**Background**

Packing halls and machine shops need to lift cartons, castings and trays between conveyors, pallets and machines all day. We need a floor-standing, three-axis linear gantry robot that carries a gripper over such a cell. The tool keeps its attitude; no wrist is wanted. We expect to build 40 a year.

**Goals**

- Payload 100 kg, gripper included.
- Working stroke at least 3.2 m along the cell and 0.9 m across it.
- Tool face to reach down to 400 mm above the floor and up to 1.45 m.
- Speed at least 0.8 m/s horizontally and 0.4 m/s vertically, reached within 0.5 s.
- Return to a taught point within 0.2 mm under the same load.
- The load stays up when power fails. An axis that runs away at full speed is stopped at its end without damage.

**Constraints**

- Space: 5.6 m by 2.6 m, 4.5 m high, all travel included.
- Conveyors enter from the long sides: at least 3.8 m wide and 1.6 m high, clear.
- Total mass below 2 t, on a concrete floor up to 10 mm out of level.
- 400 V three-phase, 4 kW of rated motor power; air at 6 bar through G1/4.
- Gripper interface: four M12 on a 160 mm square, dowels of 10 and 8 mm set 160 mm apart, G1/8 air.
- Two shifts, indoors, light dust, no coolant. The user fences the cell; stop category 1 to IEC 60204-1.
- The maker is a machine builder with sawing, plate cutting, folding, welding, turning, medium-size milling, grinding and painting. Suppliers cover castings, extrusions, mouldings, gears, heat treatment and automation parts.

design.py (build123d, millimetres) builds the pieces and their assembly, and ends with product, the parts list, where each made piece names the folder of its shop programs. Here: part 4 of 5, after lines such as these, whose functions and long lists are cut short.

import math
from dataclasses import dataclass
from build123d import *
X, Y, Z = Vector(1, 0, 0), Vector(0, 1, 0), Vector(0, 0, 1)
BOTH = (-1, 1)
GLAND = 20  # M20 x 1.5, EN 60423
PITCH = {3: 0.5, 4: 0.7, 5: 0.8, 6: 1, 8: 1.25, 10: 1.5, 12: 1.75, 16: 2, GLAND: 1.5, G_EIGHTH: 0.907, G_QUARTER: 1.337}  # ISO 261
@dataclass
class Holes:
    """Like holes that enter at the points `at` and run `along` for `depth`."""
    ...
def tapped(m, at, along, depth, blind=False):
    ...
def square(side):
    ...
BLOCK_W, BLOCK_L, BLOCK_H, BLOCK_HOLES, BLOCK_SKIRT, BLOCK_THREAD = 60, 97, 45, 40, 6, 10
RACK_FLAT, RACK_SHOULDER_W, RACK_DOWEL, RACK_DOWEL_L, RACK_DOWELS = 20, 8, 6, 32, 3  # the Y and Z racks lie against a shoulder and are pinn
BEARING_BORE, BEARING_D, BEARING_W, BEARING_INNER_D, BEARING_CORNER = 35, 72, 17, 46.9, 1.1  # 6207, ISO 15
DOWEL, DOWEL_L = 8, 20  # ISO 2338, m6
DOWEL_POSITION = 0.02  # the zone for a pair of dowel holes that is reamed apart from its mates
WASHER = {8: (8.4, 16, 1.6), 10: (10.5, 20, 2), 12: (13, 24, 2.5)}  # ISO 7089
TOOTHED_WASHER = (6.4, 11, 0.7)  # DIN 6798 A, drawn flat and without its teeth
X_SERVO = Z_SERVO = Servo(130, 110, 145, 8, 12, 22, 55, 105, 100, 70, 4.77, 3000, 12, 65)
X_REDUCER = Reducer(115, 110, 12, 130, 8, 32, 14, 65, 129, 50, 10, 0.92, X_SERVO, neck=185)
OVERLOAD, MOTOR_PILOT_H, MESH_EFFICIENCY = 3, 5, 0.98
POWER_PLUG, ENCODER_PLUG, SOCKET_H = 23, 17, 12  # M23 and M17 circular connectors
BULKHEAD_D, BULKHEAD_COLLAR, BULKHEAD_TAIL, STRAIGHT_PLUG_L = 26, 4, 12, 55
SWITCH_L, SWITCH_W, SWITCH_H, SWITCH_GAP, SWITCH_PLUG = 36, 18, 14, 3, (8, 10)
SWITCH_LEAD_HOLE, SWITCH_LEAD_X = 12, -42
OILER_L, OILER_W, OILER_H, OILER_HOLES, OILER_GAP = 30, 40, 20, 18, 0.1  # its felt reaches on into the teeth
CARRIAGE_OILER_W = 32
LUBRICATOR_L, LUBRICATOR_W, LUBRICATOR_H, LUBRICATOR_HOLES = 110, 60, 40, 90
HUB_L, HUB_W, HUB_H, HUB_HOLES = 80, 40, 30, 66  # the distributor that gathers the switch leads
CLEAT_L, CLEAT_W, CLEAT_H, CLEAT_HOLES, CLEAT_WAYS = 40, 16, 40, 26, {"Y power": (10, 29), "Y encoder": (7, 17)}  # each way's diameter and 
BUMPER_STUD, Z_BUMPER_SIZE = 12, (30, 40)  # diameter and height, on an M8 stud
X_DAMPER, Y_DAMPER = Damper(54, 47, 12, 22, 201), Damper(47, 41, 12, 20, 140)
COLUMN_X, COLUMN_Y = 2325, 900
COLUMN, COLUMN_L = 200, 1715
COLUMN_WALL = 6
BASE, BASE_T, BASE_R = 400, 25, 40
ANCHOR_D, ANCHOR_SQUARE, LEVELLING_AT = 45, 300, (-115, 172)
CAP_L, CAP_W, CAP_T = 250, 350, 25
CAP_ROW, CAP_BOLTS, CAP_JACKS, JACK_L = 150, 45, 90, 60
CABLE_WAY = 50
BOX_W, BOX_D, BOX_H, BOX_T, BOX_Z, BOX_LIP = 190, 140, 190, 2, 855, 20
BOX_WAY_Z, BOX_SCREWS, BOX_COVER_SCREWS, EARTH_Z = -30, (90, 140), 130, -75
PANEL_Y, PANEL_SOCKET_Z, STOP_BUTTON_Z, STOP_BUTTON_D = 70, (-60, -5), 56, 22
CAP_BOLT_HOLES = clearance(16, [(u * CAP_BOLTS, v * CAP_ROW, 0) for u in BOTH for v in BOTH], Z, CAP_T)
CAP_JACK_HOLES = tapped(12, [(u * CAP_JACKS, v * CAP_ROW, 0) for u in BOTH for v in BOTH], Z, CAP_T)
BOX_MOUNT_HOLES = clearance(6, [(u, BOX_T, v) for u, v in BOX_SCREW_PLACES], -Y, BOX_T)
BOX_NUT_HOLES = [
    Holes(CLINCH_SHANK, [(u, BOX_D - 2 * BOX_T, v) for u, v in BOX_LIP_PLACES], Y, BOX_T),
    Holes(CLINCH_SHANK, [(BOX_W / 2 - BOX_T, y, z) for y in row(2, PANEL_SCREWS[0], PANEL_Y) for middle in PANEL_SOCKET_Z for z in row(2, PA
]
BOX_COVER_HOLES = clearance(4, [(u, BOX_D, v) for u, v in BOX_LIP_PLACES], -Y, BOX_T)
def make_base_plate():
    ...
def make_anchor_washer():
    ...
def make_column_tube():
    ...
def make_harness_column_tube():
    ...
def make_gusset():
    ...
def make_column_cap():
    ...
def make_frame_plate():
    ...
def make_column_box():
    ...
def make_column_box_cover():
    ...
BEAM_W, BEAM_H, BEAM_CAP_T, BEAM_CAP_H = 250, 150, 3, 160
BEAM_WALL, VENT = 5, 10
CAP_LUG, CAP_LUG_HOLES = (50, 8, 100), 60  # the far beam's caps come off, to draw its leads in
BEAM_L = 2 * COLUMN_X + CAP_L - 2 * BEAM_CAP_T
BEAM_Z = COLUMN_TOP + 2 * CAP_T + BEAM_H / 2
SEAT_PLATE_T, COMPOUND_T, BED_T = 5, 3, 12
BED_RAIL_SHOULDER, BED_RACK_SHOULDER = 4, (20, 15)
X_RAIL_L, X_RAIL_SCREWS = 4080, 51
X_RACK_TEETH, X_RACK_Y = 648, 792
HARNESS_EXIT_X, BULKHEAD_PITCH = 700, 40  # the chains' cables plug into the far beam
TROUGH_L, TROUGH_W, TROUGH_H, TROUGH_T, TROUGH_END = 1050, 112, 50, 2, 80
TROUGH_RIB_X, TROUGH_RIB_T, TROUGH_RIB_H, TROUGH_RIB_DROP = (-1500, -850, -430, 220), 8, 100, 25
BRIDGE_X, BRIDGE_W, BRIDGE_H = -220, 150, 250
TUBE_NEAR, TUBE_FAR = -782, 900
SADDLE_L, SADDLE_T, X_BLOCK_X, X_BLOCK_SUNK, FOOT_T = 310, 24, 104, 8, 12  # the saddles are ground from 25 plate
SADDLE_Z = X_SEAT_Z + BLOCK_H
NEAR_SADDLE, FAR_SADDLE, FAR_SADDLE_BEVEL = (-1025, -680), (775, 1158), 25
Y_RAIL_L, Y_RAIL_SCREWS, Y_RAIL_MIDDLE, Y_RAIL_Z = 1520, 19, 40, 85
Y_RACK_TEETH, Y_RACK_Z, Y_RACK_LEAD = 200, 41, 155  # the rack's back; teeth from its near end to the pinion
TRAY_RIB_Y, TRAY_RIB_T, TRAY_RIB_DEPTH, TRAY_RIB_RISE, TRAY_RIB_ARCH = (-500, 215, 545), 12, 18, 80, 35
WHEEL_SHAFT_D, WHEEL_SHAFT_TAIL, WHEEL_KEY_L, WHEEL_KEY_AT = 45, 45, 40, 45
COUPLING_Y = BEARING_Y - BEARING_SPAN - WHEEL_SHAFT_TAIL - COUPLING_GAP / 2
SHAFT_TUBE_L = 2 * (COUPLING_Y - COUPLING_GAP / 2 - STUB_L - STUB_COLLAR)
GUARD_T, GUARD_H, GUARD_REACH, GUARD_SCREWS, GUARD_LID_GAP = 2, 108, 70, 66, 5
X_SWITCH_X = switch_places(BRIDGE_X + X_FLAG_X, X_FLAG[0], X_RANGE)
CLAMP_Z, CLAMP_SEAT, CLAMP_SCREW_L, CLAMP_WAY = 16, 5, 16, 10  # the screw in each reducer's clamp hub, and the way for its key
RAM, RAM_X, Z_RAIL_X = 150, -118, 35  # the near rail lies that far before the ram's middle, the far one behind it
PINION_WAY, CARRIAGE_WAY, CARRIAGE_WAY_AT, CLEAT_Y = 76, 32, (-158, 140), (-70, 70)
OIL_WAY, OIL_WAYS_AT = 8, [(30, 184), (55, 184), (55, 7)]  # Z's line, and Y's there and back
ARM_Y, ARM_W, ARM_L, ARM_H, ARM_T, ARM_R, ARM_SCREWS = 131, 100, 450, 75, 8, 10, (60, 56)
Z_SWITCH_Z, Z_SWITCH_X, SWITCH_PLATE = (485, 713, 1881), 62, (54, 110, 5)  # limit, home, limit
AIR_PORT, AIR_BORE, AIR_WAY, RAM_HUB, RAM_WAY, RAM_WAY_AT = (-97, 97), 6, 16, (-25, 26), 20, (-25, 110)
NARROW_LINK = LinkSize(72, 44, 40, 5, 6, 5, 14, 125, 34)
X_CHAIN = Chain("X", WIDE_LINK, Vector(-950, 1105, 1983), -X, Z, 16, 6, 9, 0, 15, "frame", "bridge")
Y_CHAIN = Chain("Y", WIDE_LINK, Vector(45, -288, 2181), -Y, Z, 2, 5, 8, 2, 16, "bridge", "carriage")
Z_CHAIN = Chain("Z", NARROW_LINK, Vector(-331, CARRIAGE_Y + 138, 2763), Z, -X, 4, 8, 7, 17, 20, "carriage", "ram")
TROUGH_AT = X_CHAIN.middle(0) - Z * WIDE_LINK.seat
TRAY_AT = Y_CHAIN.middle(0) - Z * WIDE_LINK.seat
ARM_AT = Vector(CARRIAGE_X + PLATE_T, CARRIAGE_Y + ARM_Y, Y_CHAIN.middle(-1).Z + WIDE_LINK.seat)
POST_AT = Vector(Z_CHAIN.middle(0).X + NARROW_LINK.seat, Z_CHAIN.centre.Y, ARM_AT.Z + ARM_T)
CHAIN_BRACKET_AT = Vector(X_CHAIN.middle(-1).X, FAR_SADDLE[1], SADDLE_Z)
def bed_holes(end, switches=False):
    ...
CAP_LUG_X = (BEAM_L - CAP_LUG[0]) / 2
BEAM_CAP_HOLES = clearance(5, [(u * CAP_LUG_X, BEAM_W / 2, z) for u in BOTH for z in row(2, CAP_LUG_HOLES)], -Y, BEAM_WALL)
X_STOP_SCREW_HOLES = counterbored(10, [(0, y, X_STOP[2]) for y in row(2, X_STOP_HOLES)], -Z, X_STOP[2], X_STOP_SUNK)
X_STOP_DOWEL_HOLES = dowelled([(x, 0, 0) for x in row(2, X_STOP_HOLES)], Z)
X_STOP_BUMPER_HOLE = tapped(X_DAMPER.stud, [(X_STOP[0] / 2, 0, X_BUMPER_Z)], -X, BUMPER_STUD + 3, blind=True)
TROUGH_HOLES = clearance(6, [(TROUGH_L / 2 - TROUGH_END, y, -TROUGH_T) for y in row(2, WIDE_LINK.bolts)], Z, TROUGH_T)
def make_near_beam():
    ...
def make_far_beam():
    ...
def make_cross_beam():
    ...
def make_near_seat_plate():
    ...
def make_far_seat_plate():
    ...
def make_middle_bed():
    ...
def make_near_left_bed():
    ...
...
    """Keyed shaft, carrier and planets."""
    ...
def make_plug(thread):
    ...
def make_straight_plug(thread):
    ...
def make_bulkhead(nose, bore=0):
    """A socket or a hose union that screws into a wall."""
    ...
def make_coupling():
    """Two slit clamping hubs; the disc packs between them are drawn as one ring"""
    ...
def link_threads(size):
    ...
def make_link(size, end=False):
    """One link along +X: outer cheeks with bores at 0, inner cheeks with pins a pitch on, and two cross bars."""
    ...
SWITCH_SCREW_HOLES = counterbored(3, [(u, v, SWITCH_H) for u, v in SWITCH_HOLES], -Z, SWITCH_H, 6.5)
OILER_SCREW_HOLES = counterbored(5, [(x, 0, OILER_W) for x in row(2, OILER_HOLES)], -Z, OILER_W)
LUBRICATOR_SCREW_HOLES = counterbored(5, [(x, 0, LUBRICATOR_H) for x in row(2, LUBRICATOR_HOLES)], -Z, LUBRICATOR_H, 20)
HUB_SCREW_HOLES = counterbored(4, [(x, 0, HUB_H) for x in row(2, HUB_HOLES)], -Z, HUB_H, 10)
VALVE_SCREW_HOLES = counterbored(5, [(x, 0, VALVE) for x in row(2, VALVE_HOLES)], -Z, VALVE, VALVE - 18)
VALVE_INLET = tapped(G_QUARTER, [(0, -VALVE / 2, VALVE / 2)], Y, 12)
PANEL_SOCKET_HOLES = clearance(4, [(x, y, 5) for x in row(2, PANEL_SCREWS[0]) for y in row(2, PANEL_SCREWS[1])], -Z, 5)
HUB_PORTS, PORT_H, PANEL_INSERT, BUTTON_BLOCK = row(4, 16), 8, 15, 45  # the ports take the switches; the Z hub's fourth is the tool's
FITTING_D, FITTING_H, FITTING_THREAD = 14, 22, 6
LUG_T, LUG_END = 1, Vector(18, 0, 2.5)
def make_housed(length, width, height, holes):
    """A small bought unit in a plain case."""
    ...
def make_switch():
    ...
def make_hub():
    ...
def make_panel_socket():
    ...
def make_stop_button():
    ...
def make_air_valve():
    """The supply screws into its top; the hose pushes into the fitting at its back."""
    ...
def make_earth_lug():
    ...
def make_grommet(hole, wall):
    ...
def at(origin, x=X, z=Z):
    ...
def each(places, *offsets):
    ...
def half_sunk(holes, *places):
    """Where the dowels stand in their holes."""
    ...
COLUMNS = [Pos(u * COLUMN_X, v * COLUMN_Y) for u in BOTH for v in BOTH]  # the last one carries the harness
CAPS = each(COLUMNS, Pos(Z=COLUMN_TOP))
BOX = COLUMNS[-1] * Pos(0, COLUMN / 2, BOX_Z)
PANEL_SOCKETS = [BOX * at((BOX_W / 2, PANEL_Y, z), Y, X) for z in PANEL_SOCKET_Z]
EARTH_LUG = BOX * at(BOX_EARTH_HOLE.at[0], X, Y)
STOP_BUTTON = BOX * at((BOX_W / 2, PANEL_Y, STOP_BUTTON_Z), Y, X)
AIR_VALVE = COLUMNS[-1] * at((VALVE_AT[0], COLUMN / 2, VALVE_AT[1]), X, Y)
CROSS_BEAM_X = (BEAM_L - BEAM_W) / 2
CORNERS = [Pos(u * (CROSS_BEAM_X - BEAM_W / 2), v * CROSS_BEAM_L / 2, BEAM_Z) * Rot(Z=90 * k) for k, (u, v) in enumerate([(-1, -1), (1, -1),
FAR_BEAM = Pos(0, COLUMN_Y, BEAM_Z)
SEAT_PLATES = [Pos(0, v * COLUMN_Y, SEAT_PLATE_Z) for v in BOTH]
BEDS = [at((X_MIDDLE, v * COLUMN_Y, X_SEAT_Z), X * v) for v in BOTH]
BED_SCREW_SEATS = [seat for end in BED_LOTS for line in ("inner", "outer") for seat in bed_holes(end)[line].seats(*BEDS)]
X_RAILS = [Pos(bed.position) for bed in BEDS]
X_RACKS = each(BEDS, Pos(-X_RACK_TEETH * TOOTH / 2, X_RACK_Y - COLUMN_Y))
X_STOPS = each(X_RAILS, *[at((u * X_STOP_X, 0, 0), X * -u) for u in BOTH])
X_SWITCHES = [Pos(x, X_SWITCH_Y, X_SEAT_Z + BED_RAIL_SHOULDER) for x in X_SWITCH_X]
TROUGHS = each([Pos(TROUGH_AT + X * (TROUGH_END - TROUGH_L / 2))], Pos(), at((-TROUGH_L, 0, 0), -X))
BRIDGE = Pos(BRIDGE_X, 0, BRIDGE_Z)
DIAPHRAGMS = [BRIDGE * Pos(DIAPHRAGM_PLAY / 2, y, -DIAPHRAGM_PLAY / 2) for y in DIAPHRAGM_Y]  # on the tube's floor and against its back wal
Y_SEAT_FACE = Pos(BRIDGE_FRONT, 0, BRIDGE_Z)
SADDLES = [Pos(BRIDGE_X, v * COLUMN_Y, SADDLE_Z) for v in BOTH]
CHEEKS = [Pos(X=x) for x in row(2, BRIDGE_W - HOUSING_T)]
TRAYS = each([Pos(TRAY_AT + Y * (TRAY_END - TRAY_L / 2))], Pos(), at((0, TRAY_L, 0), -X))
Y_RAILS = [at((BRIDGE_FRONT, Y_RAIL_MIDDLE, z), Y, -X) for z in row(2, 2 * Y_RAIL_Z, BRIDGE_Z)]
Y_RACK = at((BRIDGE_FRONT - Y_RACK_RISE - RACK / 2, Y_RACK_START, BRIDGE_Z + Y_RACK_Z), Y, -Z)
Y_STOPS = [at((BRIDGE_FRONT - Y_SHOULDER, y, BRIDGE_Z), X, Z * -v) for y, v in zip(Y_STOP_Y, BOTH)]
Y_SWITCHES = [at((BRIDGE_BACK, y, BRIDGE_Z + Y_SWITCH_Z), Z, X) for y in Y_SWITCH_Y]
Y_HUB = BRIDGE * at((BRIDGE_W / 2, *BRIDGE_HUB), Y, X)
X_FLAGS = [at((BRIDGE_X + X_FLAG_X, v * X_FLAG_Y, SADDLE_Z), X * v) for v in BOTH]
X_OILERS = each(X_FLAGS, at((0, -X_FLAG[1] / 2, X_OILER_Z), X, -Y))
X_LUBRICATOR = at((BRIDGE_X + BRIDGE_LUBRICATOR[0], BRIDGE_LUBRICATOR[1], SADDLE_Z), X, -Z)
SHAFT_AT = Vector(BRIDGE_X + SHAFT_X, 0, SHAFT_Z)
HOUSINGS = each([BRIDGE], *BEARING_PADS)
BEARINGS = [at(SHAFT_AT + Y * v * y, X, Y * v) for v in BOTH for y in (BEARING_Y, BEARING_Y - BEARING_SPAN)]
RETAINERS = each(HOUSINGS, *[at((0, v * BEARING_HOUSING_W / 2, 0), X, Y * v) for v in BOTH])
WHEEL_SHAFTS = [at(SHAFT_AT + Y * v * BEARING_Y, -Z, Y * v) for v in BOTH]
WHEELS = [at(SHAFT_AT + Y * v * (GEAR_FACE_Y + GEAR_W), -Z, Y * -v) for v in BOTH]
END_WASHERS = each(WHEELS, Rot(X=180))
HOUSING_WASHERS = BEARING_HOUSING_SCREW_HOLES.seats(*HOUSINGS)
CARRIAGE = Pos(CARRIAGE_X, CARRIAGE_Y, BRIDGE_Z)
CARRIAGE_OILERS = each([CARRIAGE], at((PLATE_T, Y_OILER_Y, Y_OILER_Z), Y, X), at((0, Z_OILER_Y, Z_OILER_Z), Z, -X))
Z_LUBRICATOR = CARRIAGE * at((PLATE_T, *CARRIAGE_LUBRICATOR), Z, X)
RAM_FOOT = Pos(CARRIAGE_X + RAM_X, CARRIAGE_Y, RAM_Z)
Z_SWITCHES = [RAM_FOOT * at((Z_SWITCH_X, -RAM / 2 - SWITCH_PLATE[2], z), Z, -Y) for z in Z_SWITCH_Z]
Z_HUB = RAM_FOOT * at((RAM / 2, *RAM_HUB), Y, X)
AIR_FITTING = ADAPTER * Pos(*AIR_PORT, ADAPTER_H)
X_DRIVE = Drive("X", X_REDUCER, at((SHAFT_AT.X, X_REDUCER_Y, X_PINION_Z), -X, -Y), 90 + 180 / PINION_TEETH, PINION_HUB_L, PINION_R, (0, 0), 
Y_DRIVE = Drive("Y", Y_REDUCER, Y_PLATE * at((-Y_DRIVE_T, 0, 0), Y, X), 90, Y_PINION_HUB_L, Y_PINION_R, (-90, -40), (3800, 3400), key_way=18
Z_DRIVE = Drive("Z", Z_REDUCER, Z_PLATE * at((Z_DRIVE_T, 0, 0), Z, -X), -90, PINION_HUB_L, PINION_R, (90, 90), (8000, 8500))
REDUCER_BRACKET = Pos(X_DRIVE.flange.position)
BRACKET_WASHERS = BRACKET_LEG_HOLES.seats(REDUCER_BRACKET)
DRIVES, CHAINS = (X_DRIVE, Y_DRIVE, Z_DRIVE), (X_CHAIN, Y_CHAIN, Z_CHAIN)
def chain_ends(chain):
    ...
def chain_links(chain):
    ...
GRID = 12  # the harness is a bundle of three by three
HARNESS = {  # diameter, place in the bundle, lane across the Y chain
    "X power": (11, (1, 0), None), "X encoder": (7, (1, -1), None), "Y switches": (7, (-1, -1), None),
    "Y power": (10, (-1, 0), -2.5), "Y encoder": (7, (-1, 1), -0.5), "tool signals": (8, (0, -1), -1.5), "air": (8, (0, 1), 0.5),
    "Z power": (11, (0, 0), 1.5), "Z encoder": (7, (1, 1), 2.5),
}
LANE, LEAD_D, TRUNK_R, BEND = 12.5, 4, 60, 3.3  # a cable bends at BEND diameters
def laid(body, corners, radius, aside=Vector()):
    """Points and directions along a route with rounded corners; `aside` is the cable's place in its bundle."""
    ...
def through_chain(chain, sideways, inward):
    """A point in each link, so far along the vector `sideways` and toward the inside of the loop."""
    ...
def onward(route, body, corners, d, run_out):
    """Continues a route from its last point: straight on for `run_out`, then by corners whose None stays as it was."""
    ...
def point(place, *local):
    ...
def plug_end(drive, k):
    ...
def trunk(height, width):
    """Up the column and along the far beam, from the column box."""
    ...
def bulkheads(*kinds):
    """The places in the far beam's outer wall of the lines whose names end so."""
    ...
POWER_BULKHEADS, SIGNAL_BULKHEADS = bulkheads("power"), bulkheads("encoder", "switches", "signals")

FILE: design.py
def from_socket(k, across, up):
    return [["frame", list(point(PANEL_SOCKETS[k], across, up, -PANEL_INSERT)), list(-X)]]


def frame_route(name):
    """The fixed lead, from the column to the back of its bulkhead."""
    _, (i, j), _ = HARNESS[name]
    route, end = trunk(GRID * -i, GRID * j), point(bulkheads(name)[0], 0, 0, -BULKHEAD_TAIL)
    corner = Vector(end.X, COLUMN_Y + GRID * j, end.Z)
    route += laid("frame", [corner + X * 2 * TRUNK_R, corner, end], TRUNK_R)[1:]
    if name == "air":
        valve = point(AIR_VALVE, 0, 0, -FITTING_H)
        return laid("frame", [valve, (valve.X, COLUMN_Y, valve.Z), (valve.X, COLUMN_Y, valve.Z + 2 * TRUNK_R)], TRUNK_R)[:-1] + route[3:]
    return from_socket("power" not in name, GRID * (i + 1) - 5, 10 if "power" in name else 5 * j - 5) + route


def harness_route(name):
    """The flexing cable, from its plug at the far beam through the chains."""
    d, (i, j), lane = HARNESS[name]
    start, across = point(bulkheads(name)[0], 0, 0, BULKHEAD_COLLAR + (SOCKET_H if name == "air" else STRAIGHT_PLUG_L)), 2 * GRID * j + 8 * i
    corner = Vector(start.X, X_CHAIN.centre.Y + BULKHEAD_PITCH + across, start.Z)
    route = laid("frame", [start, corner, corner - X * TRUNK_R], BEND * d)[:-1] + through_chain(X_CHAIN, Y * across, 7 * -i)
    tail = X_CHAIN.middle(-1).X
    if name in ("X power", "X encoder"):
        end = plug_end(X_DRIVE, name == "X encoder")
        return onward(route, "bridge", [(None, None, end.Z + 15), (end.X, None, end.Z), end], d, 110)
    if name == "Y switches":
        end = point(Y_HUB, HUB_L / 2 + PORT_H, 0, HUB_H / 2)
        return onward(route, "bridge", [(None, end.Y + 140, None), (end.X, end.Y + 110, end.Z), end], d, TRAY_AT.X - TROUGH_W / 2 + 10 - tail)
    tray_z, lane_x = Y_CHAIN.middle(0).Z, TRAY_AT.X + LANE * lane
    route = onward(route, "bridge", [(None, COLUMN_Y + 60, None), (None, COLUMN_Y - 110, tray_z), (None, 100, None)], d, lane_x - tail)[:-1]
    route += through_chain(Y_CHAIN, X * LANE * lane, 0)
    past_arm = ARM_AT.Y + ARM_W / 2 + 40 - Y_CHAIN.middle(-1).Y
    if name in ("Z power", "Z encoder"):
        end = plug_end(Z_DRIVE, name == "Z encoder")
        return onward(route, "carriage", [(None, None, end.Z), (None, end.Y, None), end], d, past_arm + 10)
    if name in ("Y power", "Y encoder"):
        encoder = name == "Y encoder"
        end, way = plug_end(Y_DRIVE, encoder), point(CARRIAGE, 0, *CARRIAGE_WAY_AT) + Y * (5 if encoder else -4)
        behind = [(ARM_AT.X + CLEAT_WAYS[name][1], None, way.Z), (None, way.Y, None), way - X * 25]
        inside = [(end.X + 110, end.Y + 10, end.Z), (end.X + 8, end.Y + 10, end.Z), end] if encoder else [(end.X + 30, end.Y, end.Z), end]
        return onward(route, "carriage", behind + inside, d, past_arm + LANE * encoder)
    inward = 6 if name == "air" else -6
    foot = Z_CHAIN.middle(0) - X * inward
    route = onward(route, "carriage", [(foot.X, None, POST_AT.Z + 12), (None, foot.Y, None), foot], d, past_arm + 50 + 2 * inward)[:-1]
    route += through_chain(Z_CHAIN, Vector(), -inward)
    if name == "air":
        leaving = Vector(route[-1][1]) - Z * NARROW_LINK.pitch * 0.75
        return route + [["ram", list(end), list(-Z)] for end in (leaving, point(AIR_FITTING, 0, 0, FITTING_H))]
    end = point(Z_HUB, HUB_L / 2 + PORT_H, 0, HUB_H / 2)
    return onward(route, "ram", [(end.X, None, None), end], d, Z_CHAIN.middle(-1).Z - end.Z)


def switch_lead(switch):
    return point(switch, -SWITCH_L / 2 - SWITCH_PLUG[1], 0, SWITCH_H / 2)


def hub_port(hub, k):
    return point(hub, HUB_PORTS[k], HUB_W / 2 + PORT_H, HUB_H / 2)


def thin(body, *corners):
    """A switch lead or an oil line; None in a corner stays as it was."""
    full = [Vector(corners[0])]
    for corner in corners[1:]:
        full.append(Vector(*[was if new is None else new for was, new in zip(full[-1], corner)]))
    return laid(body, full, BEND * LEAD_D)


def x_switch_route(k):
    start, (height, width) = switch_lead(X_SWITCHES[k]), [(-19.5, 0), (0, -19.5), (0, 19.5), (19.5, 0)][k]
    down = [[body, place, [-c for c in heading]] for body, place, heading in trunk(height, width)[4::-1]]
    body, socket, _ = from_socket(1, GRID * (k - 1), 10)[0]
    return thin("frame", start, (X_SWITCH_X[k] + SWITCH_LEAD_X, None, None), (None, None, BEAM_Z + height), (X_SWITCH_X[k] + 20, None, None))[:-1] + down + [[body, socket, list(X)]]


def y_switch_route(k):
    start, end = switch_lead(Y_SWITCHES[k]), hub_port(Y_HUB, k)
    return thin("bridge", start, (None, None, start.Z - (22, 15, 15, 22)[k]), (end.X, end.Y, None), end)


def z_switch_route(k):
    start, end, way = switch_lead(Z_SWITCHES[k]), hub_port(Z_HUB, k), point(RAM_FOOT, RAM / 2, *RAM_WAY_AT) + Y * 5 * (k - 1)
    return thin("ram", start, (start.X + Z_LEAD_X + 1 - Z_SWITCH_X, None, Z_SWITCHES[k].position.Z + SWITCH_LEAD_X), (None, way.Y, None), (None, None, way.Z), (end.X, None, None), end)


def oil_routes():
    between_blocks, under_bridge, routes = BRIDGE_X - 30, SADDLE_Z + 13, []
    for v, oiler in zip(BOTH, X_OILERS):
        start, end = point(X_LUBRICATOR, between_blocks - 8 * v - X_LUBRICATOR.position.X, LUBRICATOR_W / 2, OILER_H / 2), point(oiler, v * OILER_L / 2, 0, OILER_W / 2)
        along = [(None, FAR_SADDLE[0] - 30, None), (None, FAR_SADDLE[0] - 90, under_bridge), (None, NEAR_SADDLE[1] + 90, None), (None, NEAR_SADDLE[1] + 30, start.Z)] * (v < 0)
        routes.append(thin("bridge", start, *along, (None, end.Y, None), end))
    (z_way, y_way, y_return), (y_oiler, z_oiler) = (point(CARRIAGE, 0, *way) for way in OIL_WAYS_AT), CARRIAGE_OILERS
    y_start, z_start = (point(Z_LUBRICATOR, -LUBRICATOR_L / 2, 0, LUBRICATOR_H - down) for down in (18, 8))
    y_end, z_end = (point(oiler, OILER_L / 2, 0, CARRIAGE_OILER_W / 2) for oiler in (y_oiler, z_oiler))
    routes.append(thin("carriage", y_start, (None, None, y_way.Z), (None, y_way.Y, None), (z_end.X, None, None), (None, None, y_return.Z), (y_end.X, None, None), y_end))
    routes.append(thin("carriage", z_start, (None, None, z_way.Z), (None, z_way.Y, None), (z_end.X, None, None), (None, z_end.Y, z_end.Z + 24), z_end))
    return routes


def earth_route():
    start, (body, end, _) = point(EARTH_LUG, LUG_END), from_socket(0, 0, -10)[0]
    return thin(body, start, (start.X + 20, None, None), (None, end[1], end[2]), end)


def stop_button_route():
    start, (body, end, _) = point(STOP_BUTTON, 0, 0, -BUTTON_BLOCK), from_socket(1, -25, 10)[0]
    return thin(body, start, (start.X - 20, None, None), (None, end[1], end[2]), end)


# ---------------------------------------------------------------- Bill of materials

WHITE, BLACK, PALE, BRIGHT = "#e9e9e6 paint", "#1a1a1c paint", "#d5d6d6 paint", "steel"
S235, DC01, GEAR_STEEL, ALUMINIUM = "mild steel S235", "steel DC01", "case-hardening steel 16MnCr5", "aluminium 6061-T6"
STEEL, EPOXY = 0.00785, 0.0016  # grams a cubic millimetre
PIECES, COPIES, BODIES = {}, {}, {"frame": []}


def made(make, finish=WHITE, material=S235):
    """A piece of the shop's own; its folder is named after its function."""
    return make(), {"folder": make.__name__.removeprefix("make_"), "material": material, "finish": finish}


def bought(part, name, material, finish, grams, *threads):
    entry = {"bought": name, "material": material, "finish": finish, "grams": grams}
    listed = [thread for holes in threads for thread in (holes.threads() if isinstance(holes, Holes) else [holes])]
    return part, {**entry, "threads": listed} if listed else entry


def thread(male, d, pitch, start, end):
    return {"male": male, "d": d, "pitch": pitch, "from": list(start), "to": list(end)}


BULKHEAD_THREAD = thread(True, GLAND, PITCH[GLAND], (0, 0, 0), (0, 0, -BULKHEAD_TAIL))
PLUG_RATING = {POWER_PLUG: "630 V 20 A", ENCODER_PLUG: "signal"}


def standard(part, name, finish="zinc steel"):
    return part, {"bought": name, "finish": finish}


def cap_screw(m, length):
    return standard(make_cap_screw(m, length), f"ISO4762 M{m}x{length}", "blackened steel")


def button_screw(m, length):
    return standard(make_button_screw(m, length), f"ISO7380 M{m}x{length}")


def set_screw(m, length):
    return standard(make_set_screw(m, length), f"ISO4026 M{m}x{length}", "blackened steel")


def washer(m):
    return standard(make_ring(*WASHER[m]), f"ISO7089 M{m}")


def dowel(d=DOWEL, length=DOWEL_L):
    return standard(make_dowel(d, length), f"ISO2338 {d}x{length}", BRIGHT)


def bedding(side):
    layer = make_bedding(side)
    return bought(layer, "pourable epoxy levelling resin", "epoxy resin", "#d5d6d6 plastic", round(layer.volume * EPOXY))


def rail(length, screws):
    return bought(make_rail(length, screws), f"linear guide HGH30CA, rail {length}", "hardened steel", BRIGHT, round(4.47 * length))

def block(length):
    return bought(make_block(), f"linear guide HGH30CA, rail {length}", "hardened steel", "blackened steel", 880, BLOCK_THREADS)


def bearing_ring(bore, outside, grams, corner=0):
    return bought(make_ring(bore, outside, BEARING_W, corner), "sealed ball bearing 6207-2RS", "hardened steel", BRIGHT, grams)


def panel_socket(insert):
    return bought(make_panel_socket(), f"Han 10B bulkhead connector with earth, {insert}", "aluminium", "grey paint", 180)


def rack(teeth, *holes):
    # Y's and Z's are cut from one length; each of X's is butted from several with a gauge rack and drawn as one
    return bought(make_rack(teeth, *holes), f"hardened and ground rack, module 2, 24 x 24, {teeth} teeth", "steel C45", BRIGHT, 26 * teeth)


def bumper(size):
    return bought(make_bumper(*size), f"polyurethane rubber buffer {size[0]} x {size[1]}, 90 Shore A, with M8 stud", "rubber", "black rubber", size[0] * size[1] // 20,
                  thread(True, 8, PITCH[8], (0, 0, 0), (0, 0, -BUMPER_STUD)))


def damper(size):
    return bought(make_damper(size), f"elastomer profile damper {size.d} x {size.height}, 55 Shore D, stroke {size.stroke}, {size.joules} J, with M{size.stud} stud", "TPE", "black rubber",
                  size.d * size.height // 25, thread(True, size.stud, PITCH[size.stud], (0, 0, 0), (0, 0, -BUMPER_STUD)))


def switch():
    return bought(make_switch(), "inductive proximity switch 24 V PNP, 5 mm range, with M8 plug", "PBT", "black plastic", 30)


def hub():
    return bought(make_hub(), "M12 sensor distributor 24 V 4 A", "PBT", "black plastic", 130)


def oiler(reach, holes):
    threads = [holes] * (holes.kind == "tapped")
    return bought(make_housed(OILER_L, OILER_H, reach, holes), "rack oiler with felt pad, module 2" + ", tapped base" * len(threads), "acetal", "black plastic", 35, *threads)


def lubricator():
    return bought(make_housed(LUBRICATOR_L, LUBRICATOR_W, LUBRICATOR_H, LUBRICATOR_SCREW_HOLES), "self-powered lubricator, two outlets, 125 ml", "PA6", "grey plastic", 350)


def link(chain, end=False):
    size = chain.size
    return bought(make_link(size, end), f"energy chain {size.width} x {size.height}, least radius {size.least_radius} ({chain.name})", "PA6-GF30", "black plastic",
                  round(size.width * size.height / 55), *link_threads(size) * end)


def servo_name(drive):
    servo = drive.reducer.servo
    return f"AC servo motor {servo.frame} frame, {round(servo.torque * servo.rpm / 9550, 2):g} kW 400 V, {servo.rpm} rpm, absolute encoder, 24 V brake of {servo.brake} N m ({drive.axis})"


def motor(drive):
    sockets = [thread(True, d, 1, plane.origin + plane.z_dir * SOCKET_H, plane.origin) for d, plane in motor_sockets(drive.reducer.servo)]
    return bought(make_motor(drive.reducer.servo), servo_name(drive), "aluminium", BLACK, drive.grams[0] * 0.7, *sockets)


def rotor(drive):
    return bought(make_rotor(drive.reducer.servo), servo_name(drive), "steel", BRIGHT, drive.grams[0] * 0.3)


def reducer_name(drive):
    return "right-angle " * bool(drive.reducer.neck) + f"planetary reducer {drive.reducer.frame} frame, {drive.reducer.ratio}:1"


def reducer_housing(drive):
    return bought(make_reducer(drive.reducer), reducer_name(drive), "aluminium", "aluminium", drive.grams[1] * 0.75, *reducer_threads(drive.reducer))


def reducer_input(drive):
    shaft, seat = make_reducer_input(drive.reducer), clamp_screw(drive.reducer).origin
    return bought(shaft, reducer_name(drive), "steel", BRIGHT, round(shaft.volume * STEEL), tapped(5, [seat - X * (CLAMP_SEAT + 0.75)], -X, CLAMP_SCREW_L - CLAMP_SEAT))


def reducer_output(drive):
    shaft = make_reducer_output(drive.reducer)
    return bought(shaft, reducer_name(drive), "steel", BRIGHT, round(shaft.volume * STEEL), *output_threads(drive.reducer))


def plug(d, straight=False):
    return bought((make_straight_plug if straight else make_plug)(d), f"M{d} keyed {'straight' if straight else 'angle'} plug, {PLUG_RATING[d]}", "zinc", "black plastic", 5 * d,
                  thread(False, d, 1, (0, 0, 2), (0, 0, SOCKET_H)))


def beam_socket(d):
    return bought(make_bulkhead(d), f"M{d} keyed screw-in socket, M20 x 1.5, {PLUG_RATING[d]}", "zinc", "nickel", 3 * d,
                  BULKHEAD_THREAD, thread(True, d, 1, (0, 0, BULKHEAD_COLLAR + SOCKET_H), (0, 0, BULKHEAD_COLLAR)))


def grommet(hole, wall):
    return bought(make_grommet(hole, wall), f"grommet {hole} x {wall}", "rubber", "black rubber", hole // 5)


def put(name, piece, body, places):
    """Enters a piece in the bill, gives its copies to `body` (one for all, or one each) and places them."""
    part, PIECES[name] = piece
    COPIES[name] = [f"{name}-{k + 1}" for k in range(len(places))]
    for copy, owner in zip(COPIES[name], [body] * len(places) if isinstance(body, str) else body):
        BODIES.setdefault(owner, []).append(copy)
    return [place * part for place in places]


def link_bodies(chain):
    return [chain.body(k) for k in range(1, len(chain.links()) - 1)]


def copies(*names):
    """All copies of the pieces named; a copy's or a group's name stands for itself."""
    return [copy for name in names for copy in COPIES.get(name, [name])]


def joined(how, name, *others):
    """Joins the copies of a piece to those of others, which share them out in order."""
    own = copies(name)
    return [[copy, theirs[k * len(theirs) // len(own)], how] for theirs in map(copies, others) for k, copy in enumerate(own)]


END_BEDS = ("Near left bed", "Near right bed", "Far left bed", "Far right bed")
DOWELLED = {  # each kind of dowel, and the pieces into which it is driven
    "X stop dowel": END_BEDS, "Saddle dowel": ("Near foot", "Far foot"), "Y rack dowel": ("Y rack",), "Y stop dowel": ("Y seat plate", "Y stop pad"),
    "Carriage dowel": ("Carriage plate",), "Z rack dowel": ("Z rack",), "Z stop dowel": ("Z stop pad",), "Adapter dowel": ("Ram flange",),
}
# The carriage plate's twelve lie too far apart for one close zone: a note on its drawing holds each pair to DOWEL_POSITION by itself and has all twelve reamed in one holding
DOWEL_PAIRS = {  # holes that first meet their mates at assembly
    **{name: bed_holes(end)["dowels"] for name, end in zip(END_BEDS, (1, -1, -1, 1))}, "X stop": X_STOP_DOWEL_HOLES,
    "Near foot": foot_holes(-1)[-1], "Far foot": foot_holes(1)[-1], "Near saddle": saddle_holes(-1)["dowels"], "Far saddle": saddle_holes(1)["dowels"],
    "Y seat plate": Y_SEAT_HOLES[-1], "Y stop pad": Y_STOP_PAD_HOLES[-1], "Y stop": Y_STOP_DOWEL_HOLES,
    "Near carrier": CARRIER_DOWEL_HOLES, "Far carrier": CARRIER_DOWEL_HOLES, "Buffer block": BUFFER_BLOCK_FOOT_HOLES[-1],
    "Z stop pad": Z_STOP_PAD_HOLES[-1], "Lower Z stop": Z_STOP_DOWEL_HOLES, "Upper Z stop": Z_STOP_DOWEL_HOLES,
    "Ram flange": RAM_FLANGE_HOLES[-1], "Tool adapter": ADAPTER_HOLES["dowels"],
}


def dowel_tolerances(holes):
    return {"features": [{"at": list(Vector(p) + holes.along * holes.depth / 2), "d": holes.d, "size": "H7", "position": DOWEL_POSITION} for p in holes.at]}


# ---------------------------------------------------------------- Motion


def hinge(name, on, place):
    return {"name": name, "type": "hinge", "on": on, "moves": name, "at": list(place.position), "axis": list(place.z_axis.direction)}


def drive_joints(drive, on):
    return [hinge(f"{drive.axis} pinion", on, drive.output), hinge(f"{drive.axis} rotor", on, drive.motor)]


def reducer_couple(drive):
    a = drive.axis
    return {"follows": f"{a} rotor", "drive": f"{a} pinion", "ratio": drive.reducer.ratio, "between": [f"{a} reducer input-1", f"{a} reducer output-1"], "unit": True}


def drive_rating(drive):
    reducer, a = drive.reducer, drive.axis
    torque = reducer.servo.torque * reducer.ratio * reducer.efficiency * MESH_EFFICIENCY ** drive.meshes
    newtons = math.floor(torque * 1000 / drive.radius)
    return {"joint": a, "by": [f"{a} motor-1", f"{a} rotor-1"], "rated": newtons, "peak": OVERLOAD * newtons,
            "speed": round(reducer.servo.rpm / 60 / reducer.ratio * 2 * math.pi * drive.radius, -2), "brake": reducer.servo.brake > 0}


def chain_joints(chain):
    joints, links, turns = [], chain.links(), chain.turns()
    for k in [*range(1, chain.closes), *range(chain.hinged + 1, chain.closes, -1)]:
        on, moves, sense = (k - 1, k, 1) if k < chain.closes else (k, k - 1, -1)
        joints.append({"name": f"{chain.name} pin {k}", "type": "hinge", "on": chain.body(on), "moves": chain.body(moves), "at": list(links[k].origin),
                       "axis": list(chain.out.cross(chain.across) * sense), "range": [-turns[k] - chain.size.sag, chain.size.swing - turns[k]], "limp": True})
    return joints


def chain_loop(chain):
    return {"between": [chain.body(chain.closes - 1), chain.body(chain.closes)], "at": list(chain.links()[chain.closes].origin), "axis": list(chain.out.cross(chain.across))}


def chain_joins(chain):
    still = COPIES[f"{chain.name} chain link"][chain.hinged:]
    return [[one, next_one, "linked"] for one, next_one in zip(still, still[1:])]


def yielding_pins(chain, gained):
    """The two pins that, with the last one, take up the links' rise and fall as the chain rolls."""
    if chain.closes > chain.hinged:
        return 1, chain.hinged - 2
    first_bent = 1 + chain.fixed + gained
    crown = first_bent + chain.bend - 1
    return chain.closes, crown if crown > chain.closes + 1 else first_bent


def cycle(stations):
    """Moves from station to station. These count in steps of two chain pitches, in which each chain rolls on by one link."""
    moves, here = [], (0, 0, 0)
    while stations:
        move, seconds = {}, 0
        there = tuple(now + (goal > now) - (goal < now) for now, goal in zip(here, stations[0]))
        for chain, drive, was, steps in zip(CHAINS, DRIVES, here, there):
            if steps != was:
                gained = round(steps * sum(chain.out))
                rest, rolled, yielding = chain.turns(), chain.turns(gained), yielding_pins(chain, gained)
                move[chain.name] = 2 * chain.size.pitch * steps
                move |= {f"{chain.name} pin {k}": rolled[k] - rest[k] for k in range(1, chain.hinged + 1) if k not in yielding}
                seconds = max(seconds, 2 * chain.size.pitch / drive_rating(drive)["speed"])
        moves.append({"move": move, "seconds": round(seconds + 0.005, 2), "steady": True})
        here, stations = there, stations[there == stations[0]:]
    return moves


# ---------------------------------------------------------------- Order of assembly


def first(*names):
    return {"put": copies(*names)}


def fit(way, travel, *names):
    return {"put": copies(*names), "from": list(way), "travel": travel}


def screw(way, *names):
    return fit(way, 70, *names)


def group(name, *steps):
    return {"group": name, "steps": list(steps)}


def some(name, k, count):
    """The k-th lot of so many copies."""
    return COPIES[name][k * count:(k + 1) * count]


def column_steps(k):
    tube = "Harness column tube" if k == len(COLUMNS) - 1 else f"Column tube-{k + 1}"
    return group(f"column {k + 1}", first(f"Base plate-{k + 1}"), fit(Z, 50, tube, *some("Anchor washer", k, 4)), fit(Z, 2 * COLUMN_L, *some("Gusset", k, 4)), fit(Z, 50, f"Column cap-{k + 1}"))


def drive_steps(drive, mount):
    """The reducer on its mount, with the pinion."""
    a, out = drive.axis, drive.flange.z_axis.direction
    locked = [fit(out, 20, f"{a} end washer"), screw(out, f"{a} end screw")] if drive.reducer.end_tapped else [screw(drive.output.x_axis.direction, f"{a} set screw")]
    return group(f"{a} drive", first(mount), fit(-out, 100, f"{a} reducer", f"{a} reducer input", f"{a} reducer output"), screw(out, f"{a} reducer screw"), fit(out, 100, f"{a} pinion"), *locked)


def motor_steps(drive):
    a, way = drive.axis, -drive.motor.z_axis.direction
    return [fit(way, 80, f"{a} motor", f"{a} rotor"), fit(way, 200, f"{a} motor screw"), fit(drive.input.x_axis.direction, 100, f"{a} clamp screw"),
            fit(drive.motor.y_axis.direction, 30, f"{a} power plug", f"{a} encoder plug")]


def wheel_steps(k):
    out = Y * BOTH[k]
    shaft, housing, key, wheel, end_washer, end_screw = (f"{name}-{k + 1}" for name in ("Wheel shaft", "Bearing housing", "Wheel key", "X wheel", "End washer", "End screw"))
    outer, inner = ([f"Bearing {ring} ring-{2 * k + n}" for ring in ("inner", "outer")] for n in (1, 2))
    retained = [step for n, v in enumerate(BOTH, 2 * k) for step in (fit(Y * v, 100, f"Bearing retainer-{n + 1}"), screw(Y * v, *some("Retainer screw", n, 4)))]
    return group(f"wheel {k + 1}", first(shaft), fit(out, 100, *outer), fit(-out, 200, housing), fit(-out, 100, *inner), *retained,
                 fit(-Z, 20, key), fit(out, 80, wheel), fit(out, 20, end_washer), screw(out, end_screw))


def chain_steps(chain):
    # each link is sprung open and snapped over the pins of the last
    ends = COPIES[f"{chain.name} chain end"]
    return [{"put": [copy], "in_place": "opened"} for copy in (ends[0], *COPIES[f"{chain.name} chain link"], ends[1])]


if __name__ == "__main__":
    assembly = Compound(children=[
        *put("Base plate", made(make_base_plate), "frame", COLUMNS),  # Base plate
        *put("Anchor washer", made(make_anchor_washer), "frame", each(COLUMNS, *[Pos(u, v, BASE_T) for u, v in square(ANCHOR_SQUARE)])),  # Anchor washer
        *put("Column tube", made(make_column_tube), "frame", each(COLUMNS[:-1], Pos(Z=BASE_T))),  # Column tube
        *put("Harness column tube", made(make_harness_column_tube), "frame", each(COLUMNS[-1:], Pos(Z=BASE_T))),  # Harness column tube
        *put("Gusset", made(make_gusset), "frame", each(COLUMNS, *[Rot(Z=90 * k) * Pos(COLUMN / 2, 0, BASE_T) for k in range(4)])),  # Gusset
        *put("Column cap", made(make_column_cap), "frame", CAPS),  # Column cap
        *put("Frame plate", made(make_frame_plate, BLACK), "frame", each(CAPS, Pos(Z=CAP_T))),  # Frame plate
        *put("Cap bolt", standard(make_hex_bolt(16, 45), "ISO4017 M16x45", "blackened steel"), "frame", CAP_BOLT_HOLES.seats(*CAPS)),  # Cap bolt
        *put("Jack screw", standard(make_hex_bolt(12, JACK_L), f"ISO4017 M12x{JACK_L}", "blackened steel"), "frame", each(CAP_JACK_HOLES.seats(*CAPS), Pos(Z=JACK_L - CAP_T))),  # Jack screw
        *put("Jack nut", standard(make_nut(12), "ISO4032 M12", "blackened steel"), "frame", CAP_JACK_HOLES.seats(*CAPS)),  # Jack nut
        *put("Column box", made(make_column_box, PALE, DC01), "frame", [BOX]),  # Column box
        *put("Box nut", standard(make_clinch_nut(), "CLINCH M4"), "frame", [seat for holes in BOX_NUT_HOLES for seat in holes.seats(BOX)]),  # Box nut
        *put("Box screw", cap_screw(6, 10), "frame", BOX_MOUNT_HOLES.seats(BOX)),  # Box screw
        *put("Column box cover", made(make_column_box_cover, PALE, DC01), "frame", [BOX]),  # Column box cover
        *put("Box cover screw", button_screw(4, 8), "frame", BOX_COVER_HOLES.seats(BOX)),  # Box cover screw
        *put("Earth lug", bought(make_earth_lug(), "ring terminal M6 for 2.5 mm2", "copper", "nickel", 2), "frame", [EARTH_LUG]),  # Earth lug
        *put("Earth washer", bought(make_ring(*TOOTHED_WASHER), "toothed lock washer DIN 6798 A 6.4", "spring steel", "zinc steel", 0.4), "frame", [EARTH_LUG * Pos(Z=LUG_T)]),  # Earth washer
        *put("Earth screw", cap_screw(6, 10), "frame", [EARTH_LUG * Pos(Z=LUG_T + TOOTHED_WASHER[2])]),  # Earth screw
        *put("Power socket", panel_socket("18 pins, 500 V 16 A"), "frame", PANEL_SOCKETS[:1]),  # Power socket
        *put("Signal socket", panel_socket("42 pins, 250 V 10 A"), "frame", PANEL_SOCKETS[1:]),  # Signal socket
        *put("Panel socket screw", cap_screw(4, 12), "frame", PANEL_SOCKET_HOLES.seats(*PANEL_SOCKETS)),  # Panel socket screw
        *put("Stop button", bought(make_stop_button(), "emergency stop button 22 mm, two NC contacts 24 V 3 A", "PA6", "#c0281e plastic", 60, thread(True, STOP_BUTTON_D, 1, (0, 0, 0), (0, 0, -BUTTON_BLOCK))), "frame", [STOP_BUTTON]),  # Stop button
        *put("Stop button nut", bought(make_ring(STOP_BUTTON_D, 29, 8), "ring nut M22 x 1", "PA6", "black plastic", 4, thread(False, STOP_BUTTON_D, 1, (0, 0, 0), (0, 0, 8))), "frame", [STOP_BUTTON * Pos(Z=-BOX_T) * Rot(X=180)]),  # Stop button nut
        *put("Air valve", bought(make_air_valve(), "air shut-off and vent valve, G1/4 in, 8 mm hose out, 10 bar", "aluminium", "aluminium", 300, VALVE_INLET), "frame", [AIR_VALVE]),  # Air valve
        *put("Air valve screw", cap_screw(5, 25), "frame", VALVE_SCREW_HOLES.seats(AIR_VALVE)),  # Air valve screw
        *put("Column grommet", grommet(CABLE_WAY, COLUMN_WALL + BOX_T), "frame", [BOX * at((0, BOX_T, BOX_WAY_Z), X, Y)]),  # Column grommet
        *put("Near beam", made(make_near_beam), "frame", [Pos(0, -COLUMN_Y, BEAM_Z)]),  # Near beam
        *put("Far beam", made(make_far_beam), "frame", [FAR_BEAM]),  # Far beam
        *put("Cross beam", made(make_cross_beam), "frame", [Pos(u * CROSS_BEAM_X, 0, BEAM_Z) for u in BOTH]),  # Cross beam
        *put("Corner plate", made(make_corner_plate), "frame", CORNERS),  # Corner plate
        *put("Beam cap", made(make_beam_cap), "frame", [Pos(u * (BEAM_L + BEAM_CAP_T) / 2, v * COLUMN_Y, BEAM_Z) for v in BOTH for u in BOTH]),  # Beam cap
        *put("Cap lug", made(make_cap_lug), "frame", [FAR_BEAM * Pos(u * CAP_LUG_X, (BEAM_W - CAP_LUG[1]) / 2 - BEAM_WALL) for u in BOTH]),  # Cap lug
        *put("Beam cap screw", button_screw(5, 12), "frame", BEAM_CAP_HOLES.seats(FAR_BEAM)),  # Beam cap screw
        *put("Near seat plate", made(make_near_seat_plate), "frame", SEAT_PLATES[:1]),  # Near seat plate
        *put("Far seat plate", made(make_far_seat_plate), "frame", SEAT_PLATES[1:]),  # Far seat plate
        *put("Near bedding", bedding(-1), "frame", SEAT_PLATES[:1]),  # Near bedding
        *put("Far bedding", bedding(1), "frame", SEAT_PLATES[1:]),  # Far bedding
        *put("Middle bed", made(make_middle_bed), "frame", BEDS),  # Middle bed
        *put("Near left bed", made(make_near_left_bed), "frame", BEDS[:1]),  # Near left bed
        *put("Near right bed", made(make_near_right_bed), "frame", BEDS[:1]),  # Near right bed
        *put("Far left bed", made(make_far_left_bed), "frame", BEDS[1:]),  # Far left bed
        *put("Far right bed", made(make_far_right_bed), "frame", BEDS[1:]),  # Far right bed
        *put("Bed screw", cap_screw(6, 20), "frame", BED_SCREW_SEATS),  # Bed screw
        *put("Trough rib", made(make_trough_rib), "frame", [Pos(x, TROUGH_AT.Y, TROUGH_AT.Z - TROUGH_T) for x in TROUGH_RIB_X[::-1]]),  # Trough rib
        *put("Trough", made(make_trough, WHITE, DC01), "frame", TROUGHS),  # Trough
        *put("Beam grommet", grommet(CABLE_WAY, BEAM_WALL), "frame", [FAR_BEAM * at((COLUMN_X, 0, -BEAM_H / 2), X, -Z)]),  # Beam grommet
        *put("Beam power socket", beam_socket(POWER_PLUG), "frame", POWER_BULKHEADS),  # Beam power socket
        *put("Beam signal socket", beam_socket(ENCODER_PLUG), "frame", SIGNAL_BULKHEADS),  # Beam signal socket
        *put("Beam power plug", plug(POWER_PLUG, straight=True), "frame", each(POWER_BULKHEADS, Pos(Z=BULKHEAD_COLLAR))),  # Beam power plug
        *put("Beam signal plug", plug(ENCODER_PLUG, straight=True), "frame", each(SIGNAL_BULKHEADS, Pos(Z=BULKHEAD_COLLAR))),  # Beam signal plug
        *put("Air union", bought(make_bulkhead(FITTING_D, AIR_BORE), "push-in bulkhead union for 8 mm hose, M20 x 1.5, 10 bar", "brass", "nickel", 50, BULKHEAD_THREAD), "frame", bulkheads("air")),  # Air union
        *put("X rail", rail(X_RAIL_L, X_RAIL_SCREWS), "frame", X_RAILS),  # X rail
        *put("X rail screw", cap_screw(8, 25), "frame", rail_holes(X_RAIL_SCREWS).seats(*X_RAILS)),  # X rail screw
        *put("X rack", rack(X_RACK_TEETH), "frame", X_RACKS),  # X rack
        *put("X rack screw", cap_screw(6, 25), "frame", rack_holes(X_RACK_TEETH).seats(*X_RACKS)),  # X rack screw
        *put("X stop", made(make_x_stop, "blackened steel"), "frame", X_STOPS),  # X stop
        *put("X stop dowel", dowel(), "frame", half_sunk(X_STOP_DOWEL_HOLES, *X_STOPS)),  # X stop dowel
        *put("X stop screw", cap_screw(10, 60), "frame", X_STOP_SCREW_HOLES.seats(*X_STOPS)),  # X stop screw
        *put("X bumper", damper(X_DAMPER), "frame", X_STOP_BUMPER_HOLE.seats(*X_STOPS)),  # X bumper
        *put("X switch", switch(), "frame", X_SWITCHES),  # X switch
        *put("X lead grommet", grommet(SWITCH_LEAD_HOLE, BED_RAIL_SHOULDER + BED_T + COMPOUND_T + SEAT_PLATE_T + BEAM_WALL), "frame", each(X_SWITCHES, Pos(X=SWITCH_LEAD_X))),  # X lead grommet
        *put("X switch screw", cap_screw(3, 12), "frame", SWITCH_SCREW_HOLES.seats(*X_SWITCHES)),  # X switch screw
        *put("X chain end", link(X_CHAIN, end=True), ["frame", "bridge"], chain_ends(X_CHAIN)),  # X chain end
        *put("X chain link", link(X_CHAIN), link_bodies(X_CHAIN), chain_links(X_CHAIN)),  # X chain link
        *put("Trough screw", cap_screw(6, 10), "frame", TROUGH_HOLES.seats(TROUGHS[0])),  # Trough screw

        *put("Bridge tube", made(make_bridge_tube), "bridge", [BRIDGE]),  # Bridge tube
        *put("Bridge diaphragm", made(make_bridge_diaphragm), "bridge", DIAPHRAGMS),  # Bridge diaphragm
        *put("Y seat plate", made(make_y_seat_plate), "bridge", [Y_SEAT_FACE]),  # Y seat plate
        *put("Y rack strip", made(make_y_rack_strip), "bridge", [Y_SEAT_FACE]),  # Y rack strip
        *put("Y stop pad", made(make_y_stop_pad), "bridge", [Y_SEAT_FACE]),  # Y stop pad
        *put("Near foot", made(make_near_foot), "bridge", [SADDLES[0] * Pos(Z=SADDLE_T)]),  # Near foot
        *put("Far foot", made(make_far_foot), "bridge", [SADDLES[1] * Pos(Z=SADDLE_T)]),  # Far foot
        *put("Near nose", made(make_near_nose), "bridge", [BRIDGE * Pos(Y=TUBE_NEAR)]),  # Near nose
        *put("Far nose", made(make_far_nose), "bridge", [BRIDGE * Pos(Y=TUBE_FAR)]),  # Far nose
        *put("Near cheek", made(make_near_cheek), "bridge", each([BRIDGE * Pos(Y=TUBE_NEAR)], *CHEEKS)),  # Near cheek
        *put("Far cheek", made(make_far_cheek), "bridge", each([BRIDGE * Pos(Y=TUBE_FAR)], *CHEEKS)),  # Far cheek
        *put("Bearing pad", made(make_bearing_pad), "bridge", HOUSINGS),  # Bearing pad
        *put("Bracket pad", made(make_bracket_pad), "bridge", [BRIDGE * BRACKET_PAD]),  # Bracket pad
        *put("Tray rib", made(make_tray_rib), "bridge", [BRIDGE * Pos(0, y, -BRIDGE_H / 2) for y in TRAY_RIB_Y]),  # Tray rib
        *put("Tray", made(make_tray, WHITE, DC01), "bridge", TRAYS),  # Tray
        *put("Near saddle", made(make_near_saddle, PALE), "bridge", SADDLES[:1]),  # Near saddle
        *put("Far saddle", made(make_far_saddle, PALE), "bridge", SADDLES[1:]),  # Far saddle
        *put("Saddle dowel", dowel(), "bridge", [place for v, saddle in zip(BOTH, SADDLES) for place in half_sunk(saddle_holes(v)["dowels"], saddle)]),  # Saddle dowel
        *put("Saddle screw", cap_screw(10, 25), "bridge", [seat for v, saddle in zip(BOTH, SADDLES) for seat in saddle_holes(v)["foot"].seats(saddle)]),  # Saddle screw
        *put("X block", block(X_RAIL_L), "bridge", each(SADDLES, *[Pos(u * X_BLOCK_X, 0, -BLOCK_H) for u in BOTH])),  # X block
        *put("X block screw", cap_screw(8, 25), "bridge", [seat for v, saddle in zip(BOTH, SADDLES) for seat in saddle_holes(v)["blocks"].seats(saddle)]),  # X block screw
        *put("X flag", made(make_x_flag, "blackened steel"), "bridge", X_FLAGS),  # X flag
        *put("X flag screw", cap_screw(6, 30), "bridge", X_FLAG_SCREW_HOLES.seats(*X_FLAGS)),  # X flag screw
        *put("X oiler", oiler(OILER_W, OILER_SCREW_HOLES), "bridge", X_OILERS),  # X oiler
        *put("X oiler screw", cap_screw(5, 45), "bridge", OILER_SCREW_HOLES.seats(*X_OILERS)),  # X oiler screw
        *put("X lubricator", lubricator(), "bridge", [X_LUBRICATOR]),  # X lubricator
        *put("X lubricator screw", cap_screw(5, 30), "bridge", LUBRICATOR_SCREW_HOLES.seats(X_LUBRICATOR)),  # X lubricator screw
        *put("X chain bracket", made(make_x_chain_bracket, BLACK), "bridge", [Pos(CHAIN_BRACKET_AT)]),  # X chain bracket
        *put("Chain bracket screw", cap_screw(6, 16), "bridge", CHAIN_BRACKET_FOOT_HOLES.seats(Pos(CHAIN_BRACKET_AT))),  # Chain bracket screw
        *put("X chain screw", cap_screw(6, 12), "bridge", CHAIN_BRACKET_TOP_HOLES.seats(Pos(CHAIN_BRACKET_AT))),  # X chain screw
        *put("Reducer bracket", made(make_reducer_bracket, "zinc steel"), "bridge", [REDUCER_BRACKET]),  # Reducer bracket
        *put("Gear guard", made(make_gear_guard, WHITE, DC01), "bridge", [REDUCER_BRACKET]),  # Gear guard
        *put("Gear guard lid", made(make_gear_guard_lid, WHITE, DC01), "bridge", [REDUCER_BRACKET * Pos(Z=GUARD_H / 2)]),  # Gear guard lid
        *put("Guard screw", button_screw(5, 8), "bridge", GUARD_HOLES.seats(REDUCER_BRACKET)),  # Guard screw
        *put("Reducer bracket washer", washer(12), "bridge", BRACKET_WASHERS),  # Reducer bracket washer
        *put("Reducer bracket screw", cap_screw(12, 80), "bridge", each(BRACKET_WASHERS, Pos(Z=WASHER[12][2]))),  # Reducer bracket screw
        *put("X reducer", reducer_housing(X_DRIVE), "bridge", [X_DRIVE.housing]),  # X reducer
        *put("X reducer screw", cap_screw(8, 35), "bridge", BRACKET_REDUCER_HOLES.seats(REDUCER_BRACKET)),  # X reducer screw
        *put("X reducer input", reducer_input(X_DRIVE), "X rotor", [X_DRIVE.input]),  # X reducer input
        *put("X clamp screw", cap_screw(5, CLAMP_SCREW_L), "X rotor", [X_DRIVE.input * clamp_screw(X_REDUCER).location]),  # X clamp screw

        *put("X reducer output", reducer_output(X_DRIVE), "X pinion", [X_DRIVE.output]),  # X reducer output
        *put("X pinion", made(make_pinion, BRIGHT, GEAR_STEEL), "X pinion", [X_DRIVE.pinion]),  # X pinion
        *put("X set screw", set_screw(6, 8), "X pinion", X_DRIVE.set_screw_place(8)),  # X set screw
        *put("X motor", motor(X_DRIVE), "bridge", [X_DRIVE.motor]),  # X motor
        *put("X rotor", rotor(X_DRIVE), "X rotor", [X_DRIVE.motor]),  # X rotor
        *put("X motor screw", cap_screw(8, 25), "bridge", motor_holes(X_SERVO).seats(X_DRIVE.motor)),  # X motor screw
        *put("X power plug", plug(POWER_PLUG), "bridge", X_DRIVE.plugs[:1]),  # X power plug
        *put("X encoder plug", plug(ENCODER_PLUG), "bridge", X_DRIVE.plugs[1:]),  # X encoder plug
        *put("Bearing housing", made(make_bearing_housing, "#1a1a1c anodised", ALUMINIUM), "bridge", HOUSINGS),  # Bearing housing
        *put("Housing washer", washer(10), "bridge", HOUSING_WASHERS),  # Housing washer
        *put("Housing screw", cap_screw(10, 120), "bridge", each(HOUSING_WASHERS, Pos(Z=WASHER[10][2]))),  # Housing screw
        *put("Bearing outer ring", bearing_ring(BEARING_INNER_D + 0.1, BEARING_D, 195), "bridge", BEARINGS),  # Bearing outer ring
        *put("Bearing inner ring", bearing_ring(BEARING_BORE, BEARING_INNER_D, 95, BEARING_CORNER), "X wheels", BEARINGS),  # Bearing inner ring
        *put("Bearing retainer", made(make_bearing_retainer, "blackened steel"), "bridge", RETAINERS),  # Bearing retainer
        *put("Retainer screw", cap_screw(5, 16), "bridge", RETAINER_HOLES.seats(*RETAINERS)),  # Retainer screw
        *put("Wheel shaft", made(make_wheel_shaft, BRIGHT, "steel C45"), "X wheels", WHEEL_SHAFTS),  # Wheel shaft
        *put("Wheel key", bought(make_key(), "parallel key DIN 6885 A 10 x 8 x 40", "steel C45", BRIGHT, 24), "X wheels", each(WHEEL_SHAFTS, Pos(WHEEL_KEY_FLOOR, 0, WHEEL_KEY_AT))),  # Wheel key
        *put("X wheel", made(make_x_wheel, BRIGHT, GEAR_STEEL), "X wheels", WHEELS),  # X wheel
        *put("End washer", made(make_end_washer, "blackened steel"), "X wheels", END_WASHERS),  # End washer
        *put("End screw", cap_screw(8, 20), "X wheels", END_WASHER_HOLE.seats(*END_WASHERS)),  # End screw
        *put("Shaft coupling", bought(make_coupling(), "backlash-free disc coupling with clamp hubs, bore 25, 80 x 70, 180 N m", "aluminium", "aluminium", 900), "X wheels", [at(SHAFT_AT + Y * v * COUPLING_Y, X, Y) for v in BOTH]),  # Shaft coupling
        *put("Shaft stub", made(make_shaft_stub), "X wheels", [at(SHAFT_AT + Y * v * SHAFT_TUBE_L / 2, X, Y * v) for v in BOTH]),  # Shaft stub
        *put("Shaft tube", made(make_shaft_tube), "X wheels", [at(SHAFT_AT, X, Y)]),  # Shaft tube
        *put("Y rail", rail(Y_RAIL_L, Y_RAIL_SCREWS), "bridge", Y_RAILS),  # Y rail
        *put("Y rail screw", cap_screw(8, 25), "bridge", rail_holes(Y_RAIL_SCREWS).seats(*Y_RAILS)),  # Y rail screw
        *put("Y rack", rack(Y_RACK_TEETH, rack_dowel_holes(Y_RACK_TEETH)), "bridge", [Y_RACK]),  # Y rack
        *put("Y rack screw", cap_screw(6, 25), "bridge", rack_holes(Y_RACK_TEETH).seats(Y_RACK)),  # Y rack screw
        *put("Y rack dowel", dowel(RACK_DOWEL, RACK_DOWEL_L), "bridge", each(rack_dowel_holes(Y_RACK_TEETH).seats(Y_RACK), Pos(Z=-RACK_DOWEL_L))),  # Y rack dowel
        *put("Y stop", made(make_y_stop, "blackened steel"), "bridge", Y_STOPS),  # Y stop
        *put("Y stop dowel", dowel(), "bridge", half_sunk(Y_STOP_DOWEL_HOLES, *Y_STOPS)),  # Y stop dowel
        *put("Y stop screw", cap_screw(12, 65), "bridge", Y_STOP_SCREW_HOLES.seats(*Y_STOPS)),  # Y stop screw
        *put("Y bumper", damper(Y_DAMPER), "bridge", Y_STOP_BUMPER_HOLES.seats(*Y_STOPS)),  # Y bumper
        *put("Y switch", switch(), "bridge", Y_SWITCHES),  # Y switch
        *put("Y switch screw", cap_screw(3, 12), "bridge", SWITCH_SCREW_HOLES.seats(*Y_SWITCHES)),  # Y switch screw
        *put("Y hub", hub(), "bridge", [Y_HUB]),  # Y hub
        *put("Y hub screw", cap_screw(4, 25), "bridge", HUB_SCREW_HOLES.seats(Y_HUB)),  # Y hub screw
